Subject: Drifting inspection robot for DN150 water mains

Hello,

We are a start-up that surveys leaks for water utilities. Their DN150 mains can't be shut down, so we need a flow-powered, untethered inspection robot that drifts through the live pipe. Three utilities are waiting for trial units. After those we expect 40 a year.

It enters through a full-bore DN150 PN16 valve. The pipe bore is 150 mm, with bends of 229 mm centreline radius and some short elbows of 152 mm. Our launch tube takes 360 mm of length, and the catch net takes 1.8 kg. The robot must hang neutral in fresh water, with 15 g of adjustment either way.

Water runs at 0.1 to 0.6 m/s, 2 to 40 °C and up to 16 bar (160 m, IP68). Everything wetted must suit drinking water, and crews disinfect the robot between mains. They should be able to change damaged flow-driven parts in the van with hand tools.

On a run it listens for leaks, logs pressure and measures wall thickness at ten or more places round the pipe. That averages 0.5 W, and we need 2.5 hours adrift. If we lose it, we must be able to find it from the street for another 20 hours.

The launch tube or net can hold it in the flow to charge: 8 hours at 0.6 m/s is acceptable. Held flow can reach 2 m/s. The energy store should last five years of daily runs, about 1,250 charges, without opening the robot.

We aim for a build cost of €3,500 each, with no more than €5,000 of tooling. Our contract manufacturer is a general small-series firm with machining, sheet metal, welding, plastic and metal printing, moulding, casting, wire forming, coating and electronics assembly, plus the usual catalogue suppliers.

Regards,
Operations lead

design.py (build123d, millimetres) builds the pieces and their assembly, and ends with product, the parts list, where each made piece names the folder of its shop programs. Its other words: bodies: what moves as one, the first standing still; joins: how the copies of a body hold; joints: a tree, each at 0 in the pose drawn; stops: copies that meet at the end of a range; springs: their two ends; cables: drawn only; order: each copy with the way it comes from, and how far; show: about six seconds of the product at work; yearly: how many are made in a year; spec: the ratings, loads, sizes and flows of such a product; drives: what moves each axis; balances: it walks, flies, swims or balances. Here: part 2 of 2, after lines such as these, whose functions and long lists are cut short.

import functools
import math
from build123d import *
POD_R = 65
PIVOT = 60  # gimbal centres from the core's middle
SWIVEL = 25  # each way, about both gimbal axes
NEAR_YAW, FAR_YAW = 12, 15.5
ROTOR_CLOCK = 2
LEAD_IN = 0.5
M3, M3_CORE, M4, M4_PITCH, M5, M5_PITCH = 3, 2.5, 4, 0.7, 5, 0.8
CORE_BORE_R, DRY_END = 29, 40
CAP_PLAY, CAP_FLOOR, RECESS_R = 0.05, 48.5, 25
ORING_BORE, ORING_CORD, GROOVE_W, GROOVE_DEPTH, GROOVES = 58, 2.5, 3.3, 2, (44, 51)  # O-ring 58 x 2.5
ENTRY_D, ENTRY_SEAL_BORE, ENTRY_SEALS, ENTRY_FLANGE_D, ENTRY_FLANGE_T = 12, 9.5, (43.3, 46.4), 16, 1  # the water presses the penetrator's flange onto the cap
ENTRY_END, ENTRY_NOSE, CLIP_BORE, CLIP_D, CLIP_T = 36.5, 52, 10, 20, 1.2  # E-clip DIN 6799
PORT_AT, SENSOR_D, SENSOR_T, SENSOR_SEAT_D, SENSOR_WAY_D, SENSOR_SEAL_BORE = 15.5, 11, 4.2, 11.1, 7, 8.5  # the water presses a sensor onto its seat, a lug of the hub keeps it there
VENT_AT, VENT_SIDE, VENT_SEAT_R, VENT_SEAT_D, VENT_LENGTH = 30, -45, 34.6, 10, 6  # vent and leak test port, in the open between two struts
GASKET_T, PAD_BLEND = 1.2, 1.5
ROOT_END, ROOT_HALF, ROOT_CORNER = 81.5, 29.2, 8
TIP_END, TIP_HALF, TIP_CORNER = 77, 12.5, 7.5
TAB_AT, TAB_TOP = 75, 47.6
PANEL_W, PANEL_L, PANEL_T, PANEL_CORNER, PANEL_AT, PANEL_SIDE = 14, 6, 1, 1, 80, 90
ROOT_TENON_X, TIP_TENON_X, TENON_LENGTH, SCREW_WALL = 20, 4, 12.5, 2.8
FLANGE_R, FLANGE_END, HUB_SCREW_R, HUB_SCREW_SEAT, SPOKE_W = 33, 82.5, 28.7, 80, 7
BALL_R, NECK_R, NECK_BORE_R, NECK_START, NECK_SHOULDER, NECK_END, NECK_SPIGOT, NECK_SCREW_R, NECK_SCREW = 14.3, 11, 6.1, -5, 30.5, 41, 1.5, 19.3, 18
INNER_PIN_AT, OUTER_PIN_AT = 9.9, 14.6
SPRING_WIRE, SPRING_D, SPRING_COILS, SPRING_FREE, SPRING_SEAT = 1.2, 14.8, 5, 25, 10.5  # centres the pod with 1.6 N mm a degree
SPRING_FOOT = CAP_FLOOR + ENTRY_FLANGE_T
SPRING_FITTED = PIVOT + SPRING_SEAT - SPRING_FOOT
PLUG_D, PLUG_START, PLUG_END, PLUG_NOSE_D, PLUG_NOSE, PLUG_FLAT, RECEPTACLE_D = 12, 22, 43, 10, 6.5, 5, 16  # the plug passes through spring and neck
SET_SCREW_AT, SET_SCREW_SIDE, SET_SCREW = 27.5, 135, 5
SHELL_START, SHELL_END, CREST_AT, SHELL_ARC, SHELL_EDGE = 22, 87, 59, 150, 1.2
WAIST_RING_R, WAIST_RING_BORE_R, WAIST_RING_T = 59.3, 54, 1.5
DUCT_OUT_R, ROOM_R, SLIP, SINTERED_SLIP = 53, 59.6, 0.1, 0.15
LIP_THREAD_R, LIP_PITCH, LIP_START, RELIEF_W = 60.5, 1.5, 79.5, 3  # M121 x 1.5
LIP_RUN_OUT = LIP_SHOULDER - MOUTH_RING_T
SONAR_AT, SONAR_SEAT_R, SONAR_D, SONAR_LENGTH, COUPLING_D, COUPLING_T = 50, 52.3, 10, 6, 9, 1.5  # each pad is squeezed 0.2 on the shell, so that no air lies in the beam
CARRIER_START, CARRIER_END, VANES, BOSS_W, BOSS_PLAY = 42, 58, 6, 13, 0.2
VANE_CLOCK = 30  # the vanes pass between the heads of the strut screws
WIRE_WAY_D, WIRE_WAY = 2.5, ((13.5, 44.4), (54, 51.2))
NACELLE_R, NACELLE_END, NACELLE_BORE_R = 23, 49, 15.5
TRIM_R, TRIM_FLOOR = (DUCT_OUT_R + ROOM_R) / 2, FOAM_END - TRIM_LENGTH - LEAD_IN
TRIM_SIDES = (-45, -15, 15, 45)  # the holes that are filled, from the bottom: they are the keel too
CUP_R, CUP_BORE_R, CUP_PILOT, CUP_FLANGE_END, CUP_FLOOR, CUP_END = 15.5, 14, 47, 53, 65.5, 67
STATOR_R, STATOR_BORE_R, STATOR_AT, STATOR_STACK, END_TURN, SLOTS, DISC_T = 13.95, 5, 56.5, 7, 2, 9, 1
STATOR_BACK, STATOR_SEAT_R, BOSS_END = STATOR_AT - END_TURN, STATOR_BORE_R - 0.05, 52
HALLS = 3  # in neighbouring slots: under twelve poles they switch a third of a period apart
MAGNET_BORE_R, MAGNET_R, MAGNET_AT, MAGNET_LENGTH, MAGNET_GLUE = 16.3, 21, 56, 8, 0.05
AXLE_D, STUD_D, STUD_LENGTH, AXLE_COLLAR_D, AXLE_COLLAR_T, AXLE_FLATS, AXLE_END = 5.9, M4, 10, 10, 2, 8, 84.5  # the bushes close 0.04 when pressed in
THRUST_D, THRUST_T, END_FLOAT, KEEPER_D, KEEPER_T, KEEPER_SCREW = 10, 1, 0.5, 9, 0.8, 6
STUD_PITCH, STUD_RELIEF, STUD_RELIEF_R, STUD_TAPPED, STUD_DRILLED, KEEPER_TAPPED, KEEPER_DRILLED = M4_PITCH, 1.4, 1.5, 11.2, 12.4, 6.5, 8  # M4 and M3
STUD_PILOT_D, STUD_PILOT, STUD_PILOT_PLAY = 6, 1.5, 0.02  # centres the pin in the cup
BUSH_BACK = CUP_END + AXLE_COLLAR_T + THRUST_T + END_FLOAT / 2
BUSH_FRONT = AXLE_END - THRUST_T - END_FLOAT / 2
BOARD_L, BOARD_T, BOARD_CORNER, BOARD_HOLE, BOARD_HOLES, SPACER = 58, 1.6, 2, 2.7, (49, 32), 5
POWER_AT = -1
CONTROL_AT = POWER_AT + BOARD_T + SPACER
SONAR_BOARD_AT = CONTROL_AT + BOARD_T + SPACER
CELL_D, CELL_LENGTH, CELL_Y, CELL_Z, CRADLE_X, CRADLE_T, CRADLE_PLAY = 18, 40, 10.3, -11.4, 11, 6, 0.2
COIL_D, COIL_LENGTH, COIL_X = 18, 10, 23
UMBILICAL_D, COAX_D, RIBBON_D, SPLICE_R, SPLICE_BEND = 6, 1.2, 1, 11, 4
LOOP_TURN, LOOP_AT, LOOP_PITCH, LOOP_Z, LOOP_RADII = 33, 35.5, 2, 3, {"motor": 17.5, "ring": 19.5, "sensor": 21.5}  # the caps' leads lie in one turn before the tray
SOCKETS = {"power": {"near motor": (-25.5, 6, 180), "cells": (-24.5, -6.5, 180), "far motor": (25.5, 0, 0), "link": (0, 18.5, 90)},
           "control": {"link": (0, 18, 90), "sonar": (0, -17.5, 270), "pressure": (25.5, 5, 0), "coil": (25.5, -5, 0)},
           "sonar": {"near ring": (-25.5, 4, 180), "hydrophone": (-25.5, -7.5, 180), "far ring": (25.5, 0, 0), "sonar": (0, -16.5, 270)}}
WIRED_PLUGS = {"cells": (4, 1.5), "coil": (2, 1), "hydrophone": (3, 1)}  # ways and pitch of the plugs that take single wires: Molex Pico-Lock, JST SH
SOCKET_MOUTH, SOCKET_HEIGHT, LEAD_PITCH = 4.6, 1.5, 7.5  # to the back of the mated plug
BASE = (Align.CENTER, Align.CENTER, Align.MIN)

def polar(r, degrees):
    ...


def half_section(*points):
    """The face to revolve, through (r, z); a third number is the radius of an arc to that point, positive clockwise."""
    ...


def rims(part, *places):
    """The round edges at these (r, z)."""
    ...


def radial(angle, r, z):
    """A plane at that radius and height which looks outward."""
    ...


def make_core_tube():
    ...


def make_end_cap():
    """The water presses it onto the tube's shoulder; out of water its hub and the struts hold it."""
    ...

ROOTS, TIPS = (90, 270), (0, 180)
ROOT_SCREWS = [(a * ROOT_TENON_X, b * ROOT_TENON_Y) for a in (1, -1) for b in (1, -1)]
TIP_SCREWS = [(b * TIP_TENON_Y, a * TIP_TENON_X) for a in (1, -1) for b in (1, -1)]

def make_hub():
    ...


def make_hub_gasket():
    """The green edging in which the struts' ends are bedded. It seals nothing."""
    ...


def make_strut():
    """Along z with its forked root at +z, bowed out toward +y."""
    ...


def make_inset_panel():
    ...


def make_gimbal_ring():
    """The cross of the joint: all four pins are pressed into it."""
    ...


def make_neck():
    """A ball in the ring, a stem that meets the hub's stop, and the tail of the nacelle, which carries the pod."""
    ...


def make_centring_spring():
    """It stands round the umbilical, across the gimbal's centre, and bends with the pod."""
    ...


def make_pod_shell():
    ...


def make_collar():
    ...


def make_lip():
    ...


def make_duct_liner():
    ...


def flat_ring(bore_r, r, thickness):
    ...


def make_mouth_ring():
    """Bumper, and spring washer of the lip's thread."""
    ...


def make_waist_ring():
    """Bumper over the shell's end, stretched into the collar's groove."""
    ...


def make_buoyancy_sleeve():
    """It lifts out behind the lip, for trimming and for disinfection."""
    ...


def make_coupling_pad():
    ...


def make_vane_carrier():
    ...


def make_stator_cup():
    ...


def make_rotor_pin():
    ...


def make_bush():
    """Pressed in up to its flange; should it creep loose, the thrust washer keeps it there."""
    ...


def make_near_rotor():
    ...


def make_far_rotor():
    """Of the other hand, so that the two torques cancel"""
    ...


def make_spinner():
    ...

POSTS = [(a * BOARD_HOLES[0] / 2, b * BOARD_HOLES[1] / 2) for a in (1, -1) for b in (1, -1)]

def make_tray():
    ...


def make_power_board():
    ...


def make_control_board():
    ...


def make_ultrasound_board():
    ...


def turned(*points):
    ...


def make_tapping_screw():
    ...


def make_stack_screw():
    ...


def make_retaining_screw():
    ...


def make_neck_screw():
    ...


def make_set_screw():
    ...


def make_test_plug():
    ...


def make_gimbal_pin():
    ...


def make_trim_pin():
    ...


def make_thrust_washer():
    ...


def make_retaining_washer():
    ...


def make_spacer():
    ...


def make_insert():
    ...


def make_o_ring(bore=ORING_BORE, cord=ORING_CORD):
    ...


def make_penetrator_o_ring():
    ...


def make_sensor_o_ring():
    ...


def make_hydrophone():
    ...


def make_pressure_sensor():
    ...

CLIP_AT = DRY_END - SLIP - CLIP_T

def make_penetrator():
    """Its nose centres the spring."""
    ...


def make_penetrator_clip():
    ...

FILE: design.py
def make_pod_plug():  # its contacts, key and seal are not drawn
    r, nose, tip = PLUG_D / 2, PLUG_NOSE_D / 2, PLUG_END + PLUG_NOSE
    with BuildPart() as part:
        revolve(half_section((0, PLUG_START), (r, PLUG_START), (r, PLUG_END), (nose, PLUG_END), (nose, tip), (0, tip)), Axis.Z)
        chamfer(rims(part, (r, PLUG_START), (r, PLUG_END), (nose, tip)), LEAD_IN)
        with Locations(radial(0, PLUG_FLAT, SET_SCREW_AT)):
            Box(M4 + 2 * SLIP, PLUG_D, r, align=BASE, mode=Mode.SUBTRACT)
    return part.part


def make_pod_receptacle():
    """Soldered into the stator's terminal disc, and centred on the cup's boss."""
    r, bore, floor, disc = RECEPTACLE_D / 2, PLUG_NOSE_D / 2 + CAP_PLAY, PLUG_END + PLUG_NOSE + LEAD_IN, STATOR_BACK - DISC_T
    return turned((0, floor), (bore, floor), (bore, PLUG_END + LEAD_IN), (bore + LEAD_IN, PLUG_END), (r, PLUG_END), (r, disc),
                  (STATOR_BORE_R, disc), (STATOR_BORE_R, BOSS_END - SLIP), (0, BOSS_END - SLIP))


def make_transducer():
    r = SONAR_D / 2
    return turned((0, 0), (r, 0), (r, SONAR_LENGTH - 0.3), (r - 0.3, SONAR_LENGTH), (0, SONAR_LENGTH))


def make_stator():
    with BuildPart() as part:
        with BuildSketch(Plane.XY.offset(STATOR_AT)):  # laminations
            Circle(STATOR_R)
            Circle(STATOR_R - 1.2, mode=Mode.SUBTRACT)
            with PolarLocations(STATOR_R, SLOTS, 180 / SLOTS):
                Rectangle(4, 1.8, mode=Mode.SUBTRACT)
            with PolarLocations(STATOR_R - 4, SLOTS):
                Rectangle(7, 2.2)
            Circle(STATOR_BORE_R + 2)
            Circle(STATOR_BORE_R, mode=Mode.SUBTRACT)
        extrude(amount=STATOR_STACK)
        for k in range(SLOTS):  # coils
            with BuildSketch(radial(k * 360 / SLOTS, STATOR_BORE_R + 2.6, STATOR_AT + STATOR_STACK / 2)):
                RectangleRounded(STATOR_STACK + 2 * END_TURN - 0.4, 5, 1.8)
            extrude(amount=4.8)
        with Locations((0, 0, STATOR_BACK - DISC_T)):  # terminal disc with the Hall sensors
            Cylinder(STATOR_R - LEAD_IN, DISC_T, align=BASE)
            with PolarLocations(STATOR_R - 2.2, HALLS, 180 / SLOTS, HALLS * 360 / SLOTS):
                Box(2.4, 2.2, DISC_T + END_TURN + 1, align=BASE)
            Cylinder(STATOR_BORE_R, DISC_T, align=BASE, mode=Mode.SUBTRACT)
    return part.part


def on_wire_way(r):
    (r0, z0), (r1, z1) = WIRE_WAY
    return r, 0, z0 + (r - r0) * (z1 - z0) / (r1 - r0)


def make_potting():  # it fills the windings and the vanes' wire ways too
    level, disc = PLUG_END + 0.3, STATOR_BACK - DISC_T
    with BuildPart() as lead:
        with BuildLine() as path:
            FilletPolyline((SPLICE_R, 0, disc + 1), on_wire_way(SPLICE_R), on_wire_way(NACELLE_R), radius=SPLICE_BEND)
        with BuildSketch(Plane.XY.offset(disc + 1)), Locations((SPLICE_R, 0)):
            Circle(COAX_D / 2 + SLIP)
        sweep(path=path.wire())
    with BuildPart() as part:
        revolve(half_section((RECEPTACLE_D / 2, level), (NACELLE_BORE_R, level), (NACELLE_BORE_R, CUP_PILOT), (CUP_BORE_R, CUP_PILOT), (CUP_BORE_R, disc), (RECEPTACLE_D / 2, disc)), Axis.Z)
        with PolarLocations(0, VANES):
            add(lead.part, mode=Mode.SUBTRACT)
    return part.part


def make_magnet_ring():
    return flat_ring(MAGNET_BORE_R, MAGNET_R, MAGNET_LENGTH)


def make_supercapacitor():
    r = CELL_D / 2
    return turned((0, 0), (r, 0), (r, 2.5), (r - 0.6, 3.5), (r, 4.5), (r, CELL_LENGTH - 0.6), (r - 0.6, CELL_LENGTH), (0, CELL_LENGTH))


def make_locating_coil():
    r = COIL_D / 2
    return turned((2, 0), (r, 0), (r, COIL_LENGTH), (2, COIL_LENGTH))


# ================================================================ places
CORE = Pos(0, 0, POD_R)
FAR = CORE * Plane(origin=(0, 0, 0), x_dir=(0, 1, 0), z_dir=(1, 0, 0)).location
NEAR = CORE * Plane(origin=(0, 0, 0), x_dir=(0, 0, -1), z_dir=(-1, 0, 0)).location
ENDS = (NEAR, FAR)
NEAR_RING, FAR_RING = NEAR * Pos(0, 0, PIVOT), FAR * Pos(0, 0, PIVOT) * Rot(0, FAR_YAW, 0)
NEAR_POD, FAR_POD = NEAR_RING * Rot(NEAR_YAW, 0, 0), FAR_RING
RINGS, PODS = (NEAR_RING, FAR_RING), (NEAR_POD, FAR_POD)
NACELLES = [pod * Rot(0, 0, VANE_CLOCK) for pod in PODS]
TUBE = FAR * Rot(0, 0, VENT_SIDE)
POD_BOTTOMS = (0, 270)
ALONG_X, FLIP = Rot(0, 90, 0), Rot(180, 0, 0)


def ring_of(frames, r, z, count, start=0):
    return [frame * Pos(*polar(r, start + k * 360 / count), z) for frame in frames for k in range(count)]


def looking_out(frames, angles, r, z=0):
    return [frame * radial(angle, r, z).location for frame in frames for angle in angles]


def point(place, x=0, y=0, z=0):
    return [round(v, 3) for v in (place * Pos(x, y, z)).position]


def way(place, x=0, y=0, z=0):
    return [round(v, 5) for v in ((place * Pos(x, y, z)).position - place.position).normalized()]


def spring_place(end):
    """From seat to seat; the coils are drawn straight"""
    foot, head = (ENDS[end] * Pos(0, 0, SPRING_FOOT)).position, (PODS[end] * Pos(0, 0, SPRING_SEAT)).position
    return Plane(origin=head, z_dir=head - foot).location * Pos(0, 0, -SPRING_FITTED)


if __name__ == "__main__":
    end_cap, hub, hub_gasket, strut, panel = make_end_cap(), make_hub(), make_hub_gasket(), make_strut(), make_inset_panel()
    gimbal_ring, neck, gimbal_pin, spring, neck_screw = make_gimbal_ring(), make_neck(), make_gimbal_pin(), make_centring_spring(), make_neck_screw()
    penetrator, clip, plug, set_screw, receptacle = make_penetrator(), make_penetrator_clip(), make_pod_plug(), make_set_screw(), make_pod_receptacle()
    shell, collar, lip, liner, sleeve, carrier = make_pod_shell(), make_collar(), make_lip(), make_duct_liner(), make_buoyancy_sleeve(), make_vane_carrier()
    mouth_ring, waist_ring, transducer, pad, trim_pin = make_mouth_ring(), make_waist_ring(), make_transducer(), make_coupling_pad(), make_trim_pin()
    cup, stator, potting, rotor_pin, magnet_ring, bush, spinner = make_stator_cup(), make_stator(), make_potting(), make_rotor_pin(), make_magnet_ring(), make_bush(), make_spinner()
    thrust_washer, retaining_washer, retaining_screw = make_thrust_washer(), make_retaining_washer(), make_retaining_screw()
    o_ring, penetrator_o_ring, sensor_o_ring, screw = make_o_ring(), make_penetrator_o_ring(), make_sensor_o_ring(), make_tapping_screw()
    cell, insert, spacer, stack_screw = make_supercapacitor(), make_insert(), make_spacer(), make_stack_screw()
    strut_seats = [(x, y, ROOT_END + GASKET_T + SCREW_WALL) for x, y in ROOT_SCREWS] + [(x, y, TIP_END + GASKET_T + SCREW_WALL) for x, y in TIP_SCREWS]
    assembly = Compound(children=[
        TUBE * make_core_tube(),  # Core tube-1
        TUBE * radial(0, VENT_SEAT_R, VENT_AT).location * make_test_plug(),  # Test plug-1
        *[end * end_cap for end in ENDS],  # End cap
        *[end * Pos(0, 0, z + GROOVE_W / 2) * o_ring for end in ENDS for z in GROOVES],  # Cap O-ring
        *[end * penetrator for end in ENDS],  # Penetrator
        *[end * Pos(0, 0, z) * penetrator_o_ring for end in ENDS for z in ENTRY_SEALS],  # Penetrator O-ring
        *[end * Pos(0, 0, CLIP_AT) * clip for end in ENDS],  # Penetrator clip
        *[end * Pos(0, PORT_AT, CAP_FLOOR - SENSOR_T / 2) * sensor_o_ring for end in ENDS],  # Sensor O-ring
        NEAR * Pos(0, PORT_AT, CAP_FLOOR) * make_hydrophone(),  # Hydrophone-1
        FAR * Pos(0, PORT_AT, CAP_FLOOR) * make_pressure_sensor(),  # Pressure sensor-1
        CORE * make_tray(),  # Tray-1
        *[CORE * Pos(-CELL_LENGTH / 2, y, CELL_Z) * ALONG_X * cell for y in (-CELL_Y, CELL_Y)],  # Supercapacitor
        CORE * Pos(COIL_X, 0, CELL_Z) * ALONG_X * make_locating_coil(),  # Locating coil-1
        *[CORE * Pos(x, y, POWER_AT) * insert for x, y in POSTS],  # Insert
        CORE * Pos(0, 0, POWER_AT) * make_power_board(),  # Power board-1
        CORE * Pos(0, 0, CONTROL_AT) * make_control_board(),  # Control board-1
        CORE * Pos(0, 0, SONAR_BOARD_AT) * make_ultrasound_board(),  # Ultrasound board-1
        *[CORE * Pos(x, y, z + BOARD_T) * spacer for z in (POWER_AT, CONTROL_AT) for x, y in POSTS],  # Spacer
        *[CORE * Pos(x, y, SONAR_BOARD_AT + BOARD_T) * stack_screw for x, y in POSTS],  # Stack screw
        *[end * hub for end in ENDS],  # Hub
        *[end * hub_gasket for end in ENDS],  # Hub gasket
        *[place * panel for place in looking_out(ENDS, (PANEL_SIDE,), TAB_TOP - PANEL_T, PANEL_AT)],  # Inset panel
        *[place * screw for place in ring_of(ENDS, HUB_SCREW_R, HUB_SCREW_SEAT, 4)],  # Hub screw
        *[end * Rot(0, 0, turn) * strut for end in ENDS for turn in (0, 180)],  # Strut
        *[end * Pos(*seat) * screw for end in ENDS for seat in strut_seats],  # Strut screw
        *[ring * gimbal_ring for ring in RINGS],  # Gimbal ring
        *[place * gimbal_pin for ring in RINGS for place in looking_out([ring], ROOTS, OUTER_PIN_AT) + looking_out([ring], TIPS, INNER_PIN_AT)],  # Gimbal pin
        *[spring_place(end) * spring for end in (0, 1)],  # Centring spring
        *[pod * neck for pod in PODS],  # Neck
        *[pod * Rot(0, 0, SET_SCREW_SIDE) * plug for pod in PODS],  # Pod plug
        *[place * set_screw for place in looking_out(PODS, (SET_SCREW_SIDE,), PLUG_FLAT + SET_SCREW, SET_SCREW_AT)],  # Set screw
        *[nacelle * carrier for nacelle in NACELLES],  # Vane carrier
        *[place * neck_screw for place in ring_of(NACELLES, NECK_SCREW_R, CUP_FLANGE_END, 3, 90)],  # Neck screw
        *[place * transducer for place in looking_out(NACELLES, range(0, 360, 360 // VANES), SONAR_SEAT_R, SONAR_AT)],  # Transducer
        *[place * pad for place in looking_out(NACELLES, range(0, 360, 360 // VANES), SONAR_SEAT_R + SONAR_LENGTH, SONAR_AT)],  # Coupling pad
        *[pod * shell for pod in PODS],  # Pod shell
        *[pod * collar for pod in PODS],  # Collar
        *[pod * Pos(0, 0, SHELL_START - WAIST_RING_T) * waist_ring for pod in PODS],  # Waist ring
        *[nacelle * sleeve for nacelle in NACELLES],  # Buoyancy sleeve
        *[pod * Pos(*polar(TRIM_R, bottom + side), TRIM_FLOOR) * trim_pin for pod, bottom in zip(PODS, POD_BOTTOMS) for side in TRIM_SIDES],  # Trim pin
        *[pod * liner for pod in PODS],  # Duct liner
        *[pod * Pos(0, 0, LIP_RUN_OUT) * mouth_ring for pod in PODS],  # Mouth ring
        *[pod * lip for pod in PODS],  # Lip
        *[nacelle * cup for nacelle in NACELLES],  # Stator cup
        *[nacelle * stator for nacelle in NACELLES],  # Stator
        *[nacelle * potting for nacelle in NACELLES],  # Potting
        *[pod * receptacle for pod in PODS],  # Pod receptacle
        *[pod * rotor_pin for pod in PODS],  # Rotor pin
        *[pod * Pos(0, 0, z) * thrust_washer for pod in PODS for z in (CUP_END + AXLE_COLLAR_T, AXLE_END - THRUST_T)],  # Thrust washer
        *[pod * Pos(0, 0, AXLE_END) * retaining_washer for pod in PODS],  # Retaining washer
        *[pod * Pos(0, 0, AXLE_END + KEEPER_T) * retaining_screw for pod in PODS],  # Retaining screw
        NEAR_POD * Rot(0, 0, ROTOR_CLOCK) * make_near_rotor(),  # Near rotor-1
        FAR_POD * Rot(0, 0, ROTOR_CLOCK) * make_far_rotor(),  # Far rotor-1
        *[pod * Pos(0, 0, MAGNET_AT) * magnet_ring for pod in PODS],  # Magnet ring
        *[pod * seat * bush for pod in PODS for seat in (Pos(0, 0, BUSH_BACK), Pos(0, 0, BUSH_FRONT) * FLIP)],  # Bush
        *[pod * spinner for pod in PODS],  # Spinner
    ])


# ================================================================ product
def copies(name, *numbers):
    return [f"{name}-{n}" for n in numbers]


def share(name, count, end):
    """The copies at the near (0) or the far (1) end, of count at each."""
    return copies(name, *range(end * count + 1, (end + 1) * count + 1))


def made(folder, material, finish, **more):
    return {"folder": folder, "material": material, "finish": finish, **more}


def stainless(name, **more):
    return {"bought": name, "material": "stainless steel 316", "finish": "stainless steel", **more}


def thread(male, d, pitch, start, end):
    return {"male": male, "d": d, "pitch": pitch, "from": list(start), "to": list(end)}


WHITE, SATIN, GREEN = "#f4f4f4 plastic", "#ececee plastic", "#66c410 plastic"
GENERATOR = "frameless brushless outrunner motor for a 1.5 mm can, stator 28 x 7, 9 slots, 12 poles, 7.6 V, 0.05 N m/A, 2.8 ohm, N50 Halbach magnet ring welded into a 316 sheath, micropower Hall sensor encoder"
SIDES = ("near", "far")
ROTORS, SENSORS = ("Near rotor-1", "Far rotor-1"), ("Hydrophone-1", "Pressure sensor-1")
POD_PIECES = {"Neck": 1, "Pod plug": 1, "Set screw": 1, "Vane carrier": 1, "Neck screw": 3, "Transducer": VANES, "Coupling pad": VANES, "Pod shell": 1, "Collar": 1, "Waist ring": 1,
              "Buoyancy sleeve": 1, "Trim pin": len(TRIM_SIDES), "Duct liner": 1, "Mouth ring": 1, "Lip": 1, "Stator cup": 1, "Stator": 1, "Pod receptacle": 1, "Potting": 1,
              "Rotor pin": 1, "Thrust washer": 2, "Retaining washer": 1, "Retaining screw": 1}


def put(names, place, direction, travel):
    return {"put": [names] if isinstance(names, str) else names, "from": way(place, *direction), "travel": travel}


OUT, IN = (0, 0, 1), (0, 0, -1)


def end_steps(end):
    """Hub, gimbal, umbilical and cap, built on the bench."""
    place, ring, pod, n, side = ENDS[end], RINGS[end], PODS[end], end + 1, SIDES[end]
    pins = share("Gimbal pin", 4, end)
    return [{"group": f"{side} cap", "steps": [
        {"put": [f"End cap-{n}"]}, put(share("Cap O-ring", 2, end), place, IN, 25),
        {"group": f"{side} sensor", "steps": [{"put": [SENSORS[end]]}, put(f"Sensor O-ring-{n}", place, IN, 8)]}, put(f"@{side} sensor", place, OUT, 45)]},
        {"group": f"{side} penetrator", "steps": [{"put": [f"Penetrator-{n}"]}, put(share("Penetrator O-ring", 2, end), place, IN, 15)]},
        {"group": f"{side} end", "steps": [
            {"put": [f"Hub-{n}"]}, put(f"Hub gasket-{n}", place, IN, 45), put(f"Inset panel-{n}", place, (0, 1, 0), 10), put(f"Gimbal ring-{n}", place, IN, 25),
            *[put(name, place, (*polar(1, angle), 0), 15) for name, angle in zip(pins, ROOTS)], put(f"Neck-{n}", ring, OUT, 45),
            *[put(name, ring, (*polar(1, angle), 0), 12) for name, angle in zip(pins[2:], TIPS)],
            put(f"Centring spring-{n}", spring_place(end), IN, 30), put(f"Pod plug-{n}", pod, IN, 70), put(f"@{side} penetrator", place, IN, 15),
            put(f"Set screw-{n}", pod, (*polar(1, SET_SCREW_SIDE), 0), 10), put(f"@{side} cap", place, IN, 45), put(f"Penetrator clip-{n}", place, (-1, 0, 0), 20),
            put(share("Hub screw", 4, end), place, OUT, 30)]}]  # past the head of the neck, which its spring holds upright


def pod_steps(end):
    """The leads are soldered to the stator's disc through the nacelle's open back, and then potted; the finished pod plugs onto its neck."""
    pod, n, side = PODS[end], end + 1, SIDES[end]
    back, front = share("Bush", 2, end)
    sonar = [put(name, NACELLES[end], (*polar(1, k * 360 / VANES), 0), 12) for piece in ("Transducer", "Coupling pad") for k, name in enumerate(share(piece, VANES, end))]
    return [{"group": f"{side} generator", "steps": [
        {"put": [f"Stator cup-{n}"]}, put(f"Stator-{n}", pod, IN, 25), put(f"Pod receptacle-{n}", pod, IN, 15), put(f"Rotor pin-{n}", pod, OUT, 15)]},
        {"group": f"{side} carrier", "steps": [
            {"put": [f"Vane carrier-{n}"]}, *sonar, put(f"@{side} generator", pod, OUT, 25), {"put": [f"Potting-{n}"], "in_place": "poured"},
            put(f"Buoyancy sleeve-{n}", pod, OUT, 60), put(share("Trim pin", len(TRIM_SIDES), end), pod, OUT, 40)]},
        {"group": f"{side} pod", "steps": [
            {"put": [f"Pod shell-{n}"]}, put(f"Collar-{n}", pod, OUT, 80), put(f"Waist ring-{n}", pod, IN, 15), put(f"@{side} carrier", pod, OUT, 60),
            put(f"Duct liner-{n}", pod, OUT, 35), put(f"Mouth ring-{n}", pod, OUT, 15), put(f"Lip-{n}", pod, OUT, 20)]},
        put(f"@{side} pod", pod, OUT, 40), put(share("Neck screw", 3, end), pod, OUT, 70),
        put(share("Thrust washer", 2, end)[0], pod, OUT, 40),
        {"group": f"{side} rotor", "steps": [{"put": [ROTORS[end]]}, put(back, pod, IN, 25), put(front, pod, OUT, 15), put(f"Magnet ring-{n}", pod, IN, 15)]},
        put(f"@{side} rotor", pod, OUT, 55), put(share("Thrust washer", 2, end)[1], pod, OUT, 25), put(f"Retaining washer-{n}", pod, OUT, 25),
        put(f"Retaining screw-{n}", pod, OUT, 25), put(f"Spinner-{n}", pod, OUT, 30)]


def end_joins(end):
    n = end + 1
    seals = [*[(name, f"End cap-{n}") for name in share("Cap O-ring", 2, end)], *[(name, f"Penetrator-{n}") for name in share("Penetrator O-ring", 2, end)], (f"Sensor O-ring-{n}", SENSORS[end])]
    return [[f"Inset panel-{n}", f"Hub-{n}", "glue"], [f"Penetrator clip-{n}", f"Penetrator-{n}", "snap"],
            *[[*pair, "press"] for pair in seals],  # stretched into its groove
            *[[pin, f"Gimbal ring-{n}", "press"] for pin in share("Gimbal pin", 4, end)],
            *[[name, f"Vane carrier-{n}", "glue"] for name in share("Transducer", VANES, end)],
            *[[pad, name, "glue"] for pad, name in zip(share("Coupling pad", VANES, end), share("Transducer", VANES, end))],
            [f"Stator-{n}", f"Stator cup-{n}", "glue"], [f"Stator cup-{n}", f"Vane carrier-{n}", "glue"],
            *[[f"Potting-{n}", f"{piece}-{n}", "glue"] for piece in ("Stator", "Pod receptacle", "Vane carrier")],
            [f"Rotor pin-{n}", f"Stator cup-{n}", "glue"],  # screwed in; epoxy locks the thread
            [f"Magnet ring-{n}", ROTORS[end], "glue"],
            *[[name, ROTORS[end], "press"] for name in share("Bush", 2, end)], [f"Spinner-{n}", ROTORS[end], "snap"]]  # the beads have a ramp both ways, so that it pries off


def station(body, place, at, direction):
    return [body, point(place, *at), way(place, *direction)]


def in_core(at, direction):
    return station("core", CORE, at, direction)


def pin_aside(name, pin):
    """From the middle of a plug to that pin; seen from behind the plug, pin 1 is on the left."""
    ways, pitch = WIRED_PLUGS[name]
    return (pin - (ways + 1) / 2) * pitch


def socket(board, name, leaving=False, pin=None):
    """Where a lead meets the back of its plug: a ribbon in the middle, a single wire at its pin."""
    x, y, facing = SOCKETS[board][name]
    aside = pin_aside(name, pin) if pin else 0
    dx, dy = polar(1, facing)
    z = {"power": POWER_AT, "control": CONTROL_AT, "sonar": SONAR_BOARD_AT}[board] + BOARD_T + SOCKET_HEIGHT
    return in_core((x + dx * SOCKET_MOUTH - dy * aside, y + dy * SOCKET_MOUTH + dx * aside, z), (dx, dy, 0) if leaving else (-dx, -dy, 0))


def cable(d, finish, *stations):
    return {"d": d, "finish": finish, "through": list(stations)}


def service_loop(sign, r, start, hand=1):
    """One turn over the tray's floor, from that angle: with it a lead reaches its socket while the tray is outside the tube."""
    turns = [(LOOP_AT + LOOP_PITCH * k / 4, *polar(1, start + hand * 90 * k)) for k in range(5)]
    return [in_core((sign * x, r * y, LOOP_Z + r * z), (0, -hand * z, hand * y)) for x, y, z in turns]


def end_cables(end):
    pod, place, side, sign = PODS[end], ENDS[end], SIDES[end], 2 * end - 1
    body, disc = f"{side} pod", STATOR_BACK - DISC_T
    (r0, z0), (r1, z1) = WIRE_WAY
    down, inward = (r0 - r1, 0, z0 - z1), (-sign, 0, 0)
    return [cable(UMBILICAL_D, "black rubber", station(body, pod, (0, 0, PLUG_START), IN), station("core", place, (0, 0, ENTRY_NOSE), IN), station("core", place, (0, 0, ENTRY_END), IN)),
            cable(RIBBON_D, "red plastic", in_core((sign * ENTRY_END, 0.5, -1), inward), in_core((sign * LOOP_TURN, 4, -2), (0, 1, -0.3)),
                  *service_loop(sign, LOOP_RADII["motor"], 0), in_core((sign * LOOP_AT, 11, 8), (0, -1, -0.5)), socket("power", f"{side} motor")),
            cable(RIBBON_D, "grey plastic", in_core((sign * ENTRY_END, 0.5, 1), inward), in_core((sign * LOOP_TURN, 4, 1), (0, 1, 0)),
                  *service_loop(sign, LOOP_RADII["ring"], 30), in_core((sign * LOOP_AT, 9, 17), (0, -1, -0.2)), socket("sonar", f"{side} ring")),
            *[cable(COAX_D, "black plastic", station(body, vane, on_wire_way(SONAR_SEAT_R), down), station(body, vane, on_wire_way(SPLICE_R + SPLICE_BEND - 0.6), down),
                    station(body, vane, (SPLICE_R, 0, CUP_PILOT + 0.4), OUT), station(body, vane, (SPLICE_R, 0, disc), OUT))
              for vane in [NACELLES[end] * Rot(0, 0, k * 360 / VANES) for k in range(VANES)]]]


def cell_lead(y, pole, pin):
    z = CELL_Z + pole * LEAD_PITCH / 2
    return cable(RIBBON_D, "red plastic" if pole > 0 else "black plastic", in_core((-CELL_LENGTH / 2, y, z), (-1, 0, 0)), in_core((-BOARD_L / 2, y, z), (-1, 0, 0)),
                 in_core((-BOARD_L / 2 - 5.5 + pole, (y + SOCKETS["power"]["cells"][1]) / 2, z / 2 + 1), (0, -y / 20, 1)), socket("power", "cells", pin=pin))


def coil_lead(pole, pin):
    y = SOCKETS["control"]["coil"][1] + pin_aside("coil", pin)
    return cable(0.8, "red plastic" if pole > 0 else "black plastic", in_core((COIL_X + COIL_LENGTH, y, CELL_Z + 4), (1, 0, 0)), in_core((LOOP_AT, y, CELL_Z + 7), (0, 0, 1)),
                 in_core((LOOP_AT - 1, y, 4), (0, 0, 1)), socket("control", "coil", pin=pin))


def sensor_lead(end, d, finish, aside, start, *rest):
    down = [station("core", ENDS[end], (0, PORT_AT + aside, z), IN) for z in (CAP_FLOOR - SENSOR_T, DRY_END)]
    return cable(d, finish, *down, *service_loop(2 * end - 1, LOOP_RADII["sensor"] + aside, start, 2 * end - 1), *rest)


def hydrophone_lead(pole, pin):
    aside = pole / 2
    return sensor_lead(0, 0.8, "blue plastic" if pole > 0 else "black plastic", aside, 155, in_core((-LOOP_AT, -13, 16 + aside), (0, 1, 0)), socket("sonar", "hydrophone", pin=pin))


def link_lead(lower, upper, name):
    start, end = socket(lower, name, True), socket(upper, name)
    reach = max(abs(start[1][1]), abs(end[1][1])) + (BOARD_T + SPACER) / 2
    return cable(RIBBON_D, "grey plastic", start, ["core", [0, math.copysign(reach, start[1][1]), (start[1][2] + end[1][2]) / 2], [0, 0, 1]], end)


def swivel(name, on, moves, place, axis, posed, **more):
    return {"name": name, "type": "hinge", "on": on, "moves": moves, "at": point(place), "axis": way(place, *axis), "range": [-SWIVEL - posed, SWIVEL - posed], "holds_by": "load", **more}


# In water a trimmed pod weighs nothing: the pipe's wall turns it in a bend, and its spring straightens it after. In air it sinks to its stop.
# The stop is a cone in the hub: both axes together give 25 degrees in any direction, not 25 each at once
X_AXIS, Y_AXIS = (1, 0, 0), (0, 1, 0)
JOINTS = [
    swivel("near pitch", "core", "near ring", NEAR_RING, (0, -1, 0), 0, after={"near yaw": -NEAR_YAW}, lifted=True),
    swivel("near yaw", "near ring", "near pod", NEAR_RING, X_AXIS, NEAR_YAW),
    swivel("far yaw", "core", "far ring", FAR_RING, Y_AXIS, FAR_YAW),
    swivel("far pitch", "far ring", "far pod", FAR_RING, X_AXIS, 0, after={"far yaw": -FAR_YAW}, lifted=True)]

product = {
    "name": "Flow-powered underwater inspection robot for water mains",
    "yearly": 40,
    "pieces": {
        "Core tube": made("core_tube", "ABS", WHITE, threads=[thread(False, M5, M5_PITCH, (VENT_SEAT_R, 0, VENT_AT), (CORE_BORE_R, 0, VENT_AT))]),  # pressure pipe grade, for drinking water
        "End cap": made("end_cap", "PPSU", WHITE),
        "Hub": made("hub", "PA12", SATIN),
        "Hub gasket": made("hub_gasket", "silicone", GREEN),
        "Strut": made("strut", "PA12", WHITE),
        "Inset panel": made("inset_panel", "acrylic", "#a9aca9 plastic"),
        "Gimbal ring": made("gimbal_ring", "aluminium 6061-T6", "black anodised aluminium"),
        "Centring spring": made("centring_spring", "stainless steel 304", "stainless steel", flexible=True),
        "Neck": made("neck", "acetal (POM)", "dark grey plastic"),
        "Vane carrier": made("vane_carrier", "PA12", SATIN),
        "Pod shell": made("pod_shell", "PP", SATIN, threads=[thread(False, 2 * LIP_THREAD_R, LIP_PITCH, (0, 0, SHELL_END), (0, 0, LIP_START - LEAD_IN))]),
        "Collar": made("collar", "PP", WHITE),
        "Lip": made("lip", "PP", WHITE, threads=[thread(True, 2 * LIP_THREAD_R, LIP_PITCH, (0, 0, LIP_START), (0, 0, LIP_RUN_OUT))]),
        "Duct liner": made("duct_liner", "PP", WHITE),
        "Mouth ring": made("mouth_ring", "silicone", GREEN),
        "Waist ring": made("waist_ring", "silicone", GREEN),
        "Buoyancy sleeve": made("buoyancy_sleeve", "foam", "#e0c060 paint"),  # rigid closed-cell PVC of 200 kg/m3, rated for 190 m of water, sealed with epoxy
        "Coupling pad": made("coupling_pad", "rubber", "grey plastic"),  # soft polyurethane, which passes sound like water
        "Stator cup": made("stator_cup", "PPSU", WHITE),
        "Rotor pin": made("rotor_pin", "stainless steel 316", "stainless steel", threads=[thread(True, STUD_D, STUD_PITCH, (0, 0, CUP_END - STUD_LENGTH), (0, 0, CUP_END - STUD_PILOT - STUD_RELIEF))]),
        "Bush": made("bush", "acetal (POM)", "black plastic"),
        "Near rotor": made("near_rotor", "PA12", SATIN),
        "Far rotor": made("far_rotor", "PA12", SATIN),
        "Spinner": made("spinner", "PA12", WHITE),
        "Tray": made("tray", "PA12", "dark grey plastic"),
        "Power board": made("power_board", "FR4", "green plastic"),
        "Control board": made("control_board", "FR4", "green plastic"),
        "Ultrasound board": made("ultrasound_board", "FR4", "green plastic"),
        "Stator": {"bought": GENERATOR, "material": "copper", "finish": "copper", "grams": 25},
        "Magnet ring": {"bought": GENERATOR, "material": "steel", "finish": "stainless steel", "grams": 33},
        "Potting": {"bought": "epoxy potting resin, drinking water grade", "material": "resin", "finish": "black plastic", "grams": 7},
        "Transducer": {"bought": "ultrasonic immersion transducer 2 MHz, 10 x 6, with coaxial lead", "material": "ceramic", "finish": "#c8a050 paint", "grams": 1.5},
        "Penetrator": {"bought": "PPSU bulkhead penetrator for a 12 mm bore, 30 bar, moulded onto its 17-core umbilical and water-blocked", "material": "PPSU", "finish": "#b8a888 plastic", "grams": 2.5},
        "Pod plug": {"bought": "underwater cable plug, 17 ways, keyed, 12 mm, 30 bar", "material": "PPSU", "finish": "black plastic", "grams": 4.5},
        "Pod receptacle": {"bought": "underwater board receptacle, 17 ways, keyed, 16 mm, 30 bar, for potting", "material": "PPSU", "finish": "black plastic", "grams": 2.5},
        "Hydrophone": {"bought": "encapsulated piezo hydrophone element 11 x 4.2, 20 Hz to 20 kHz, 30 bar, with leads", "material": "ceramic", "finish": "black plastic", "grams": 1.5},
        "Pressure sensor": stainless("oil-filled pressure sensor capsule 11 x 4.2, 30 bar, I2C, 3.3 V", grams=2),
        "Test plug": stainless("sealing screw M5x6, pan head with O-ring", grams=2.6, threads=[thread(True, M5, M5_PITCH, (0, 0, 0), (0, 0, -VENT_LENGTH))]),
        "Supercapacitor": {"bought": "lithium-ion capacitor 750 F 3.8 V, 18 x 40, a pair matched to 5%", "finish": "blue plastic", "grams": 20},
        "Locating coil": {"bought": "ferrite bobbin coil 100 mH 120 ohm, 18 x 10", "material": "copper", "finish": "copper", "grams": 11},
        "Cap O-ring": {"bought": "ORING 58x2.5", "material": "rubber EPDM"},
        "Penetrator O-ring": {"bought": "ORING 9.5x1.5", "material": "rubber EPDM"},
        "Sensor O-ring": {"bought": "ORING 8.5x1.5", "material": "rubber EPDM"},
        "Penetrator clip": stainless("DIN6799 10"),
        "Thrust washer": {"bought": "alumina thrust washer 6.1 x 10 x 1", "material": "ceramic", "finish": "#f0e8d0 plastic", "grams": 0.2},
        "Retaining washer": stainless("washer DIN 9021 3.2 x 9 x 0.8", grams=0.35),
        "Spacer": {"bought": "nylon spacer 2.7 x 5 x 5", "material": "PA6", "finish": "white plastic", "grams": 0.1},
        "Insert": {"bought": "INSERT M2.5x5"},
        "Gimbal pin": stainless("ISO2338 5x10"),
        "Trim pin": stainless("ISO2338 4x30"),
        "Set screw": stainless("ISO4026 M4x5"),
        "Neck screw": stainless("ISO7380 M3x18"),
        "Retaining screw": stainless("ISO7380 M3x6"),  # with a locking patch
        "Stack screw": stainless("ISO7045 M2.5x20"),
        **{name: stainless("TAPPING 2.9x13") for name in ("Hub screw", "Strut screw")}},
    "bodies": {
        "core": ["Core tube-1"],
        **{f"{side} ring": [f"Gimbal ring-{end + 1}", *share("Gimbal pin", 4, end)] for end, side in enumerate(SIDES)},
        **{f"{side} pod": [name for piece, count in POD_PIECES.items() for name in share(piece, count, end)] for end, side in enumerate(SIDES)},
        **{f"{side} rotor": [ROTORS[end], f"Magnet ring-{end + 1}", f"Spinner-{end + 1}", *share("Bush", 2, end)] for end, side in enumerate(SIDES)}},

    "joins": [*end_joins(0), *end_joins(1), *[[name, "Tray-1", "press"] for name in copies("Insert", 1, 2, 3, 4)],  # knurled, and melted in
              *[[name, "Tray-1", "glue"] for name in ("Supercapacitor-1", "Supercapacitor-2", "Locating coil-1")]],
    "joints": [*JOINTS, *[{"name": f"{side} rotor", "type": "hinge", "on": f"{side} pod", "moves": f"{side} rotor", "at": point(pod, z=(BUSH_BACK + BUSH_FRONT) / 2), "axis": way(pod, *OUT)}
                          for side, pod in zip(SIDES, PODS)]],
    "stops": [{"joint": joint["name"], "at": at, "between": [f"Neck-{k // 2 + 1}", f"Hub-{k // 2 + 1}"]} for k, joint in enumerate(JOINTS) for at in joint["range"]],
    "springs": [{"copy": f"Centring spring-{end + 1}", "from": ["core", point(ENDS[end], z=SPRING_FOOT)], "to": [f"{side} pod", point(PODS[end], z=SPRING_SEAT)]} for end, side in enumerate(SIDES)],
    # The rotors are turbines while the robot is held in the flow (launch tube, net): 0.3 W together at 0.6 m/s, 0.9 W at 1 m/s; the bridges step their voltage up.
    # Adrift it lives on its store of 375 F: from 7.5 to 5.6 V that is 4.7 kJ, 2.6 hours or 5.6 km. Below that only the locating coil pulses, for a day.
    # The same machines give short bursts as motors, and only that use is listed here: rated torque at full speed takes 0.4 A and 4.1 V, peak 0.6 A and 4.7 V
    "drives": [{"joint": f"{side} rotor", "by": [f"Stator-{end + 1}", f"Magnet ring-{end + 1}"], "rated": 0.02, "peak": 0.03, "speed": 3420} for end, side in enumerate(SIDES)],
    "balances": True,
    # Rails: VBUS, 5 to 7.6 V and 1.7 A, from both generators and the two capacitors in series, whose protector cuts the charge off at 3.8 V a cell and the load at 2.5 V;
    # +3V3, 250 mA, from the power board's step-down converter. On the bench, a charger takes the place of a pod on its plug and feeds two phases.
    # Each generator (3 phases, 0.9 A peak, and 3 Hall sensors): pod plug, umbilical and red ribbon to its bridge on the power board; shorted phases brake it up to 570 rpm, and faster it runs free.
    # Transducers: coaxial leads to the stator's terminal disc, then pod plug, umbilical and grey ribbon to the ultrasound board's multiplexer. Hydrophone: to its amplifier there.
    # Pressure sensor (I2C) and locating coil (28 mA, low-side switch): to the control board.
    # Single wires: the capacitors' plus on pin 1, their junction on pins 2 and 3, their minus on pin 4; the coil's red and the hydrophone's blue lead on pin 1.
    # Stop and off: a magnet on the core closes that board's reed switch, which shuts the 3.3 V rail and so both bridges down.
    # The power board feeds the control board, and that the ultrasound board, by a ribbon each. Ribbons are given by their thickness.
    "cables": [*end_cables(0), *end_cables(1),
               cell_lead(CELL_Y, 1, pin=1), cell_lead(CELL_Y, -1, pin=2), cell_lead(-CELL_Y, 1, pin=3), cell_lead(-CELL_Y, -1, pin=4), coil_lead(1, pin=1), coil_lead(-1, pin=2),
               link_lead("power", "control", "link"), link_lead("control", "sonar", "sonar"),
               hydrophone_lead(1, pin=1), hydrophone_lead(-1, pin=2),
               sensor_lead(1, RIBBON_D, "blue plastic", 0, 125, in_core((LOOP_AT, -4, 8.7), (0, 1, 0)), socket("control", "pressure"))],
    # The far end's leads hang out of the tube's near mouth, and both ends are plugged to the boards before the tray goes in. The port is open until the hull is shut and tested.
    "order": [
        {"put": ["Core tube-1"]}, *end_steps(1), put("@far end", FAR, OUT, 45), put(copies("Strut", 1, 2, 3, 4), NEAR, OUT, 165), put(share("Strut screw", 8, 1), FAR, OUT, 25),
        {"group": "electronics", "steps": [
            {"put": ["Tray-1"]}, put(copies("Insert", 1, 2, 3, 4), CORE, OUT, 35), put(["Supercapacitor-1", "Supercapacitor-2", "Locating coil-1"], CORE, OUT, 55),
            put("Power board-1", CORE, OUT, 35), put(copies("Spacer", 1, 2, 3, 4), CORE, OUT, 30), put("Control board-1", CORE, OUT, 30),
            put(copies("Spacer", 5, 6, 7, 8), CORE, OUT, 25), put("Ultrasound board-1", CORE, OUT, 20), put(copies("Stack screw", 1, 2, 3, 4), CORE, OUT, 40)]},
        *end_steps(0), put("@electronics", NEAR, OUT, 125), put("@near end", NEAR, OUT, 45), put(share("Strut screw", 8, 0), NEAR, OUT, 25), put("Test plug-1", TUBE, X_AXIS, 25),
        *pod_steps(0), *pod_steps(1)],
    "show": [{"move": {"near yaw": -NEAR_YAW, "far yaw": -FAR_YAW, "near rotor": 360, "far rotor": 360}, "seconds": 1, "steady": True},
             {"move": {"near yaw": -NEAR_YAW - 22, "far yaw": -FAR_YAW - 22, "near rotor": 720, "far rotor": 720}, "seconds": 1, "steady": True},
             {"move": {"near yaw": -NEAR_YAW, "far yaw": -FAR_YAW, "near rotor": 1080, "far rotor": 1080}, "seconds": 1, "steady": True},
             {"move": {"near pitch": 22, "far pitch": -22, "near rotor": 1440, "far rotor": 1440}, "seconds": 1, "steady": True},
             {"move": {"near pitch": 0, "far pitch": 0, "near rotor": 1800, "far rotor": 1800}, "seconds": 1, "steady": True},
             {"move": {"near yaw": 0, "far yaw": 0, "near rotor": 2160, "far rotor": 2160}, "seconds": 1, "steady": True}],
    "spec": {"grams": 1510, "depth_m": 160, "volts": 7.6, "watts": 0.5, "run_hours": 2.5, "ip": 68, "ambient": 25, "rpm": 570, "use": "wet", "celsius": [2, 40]},
}
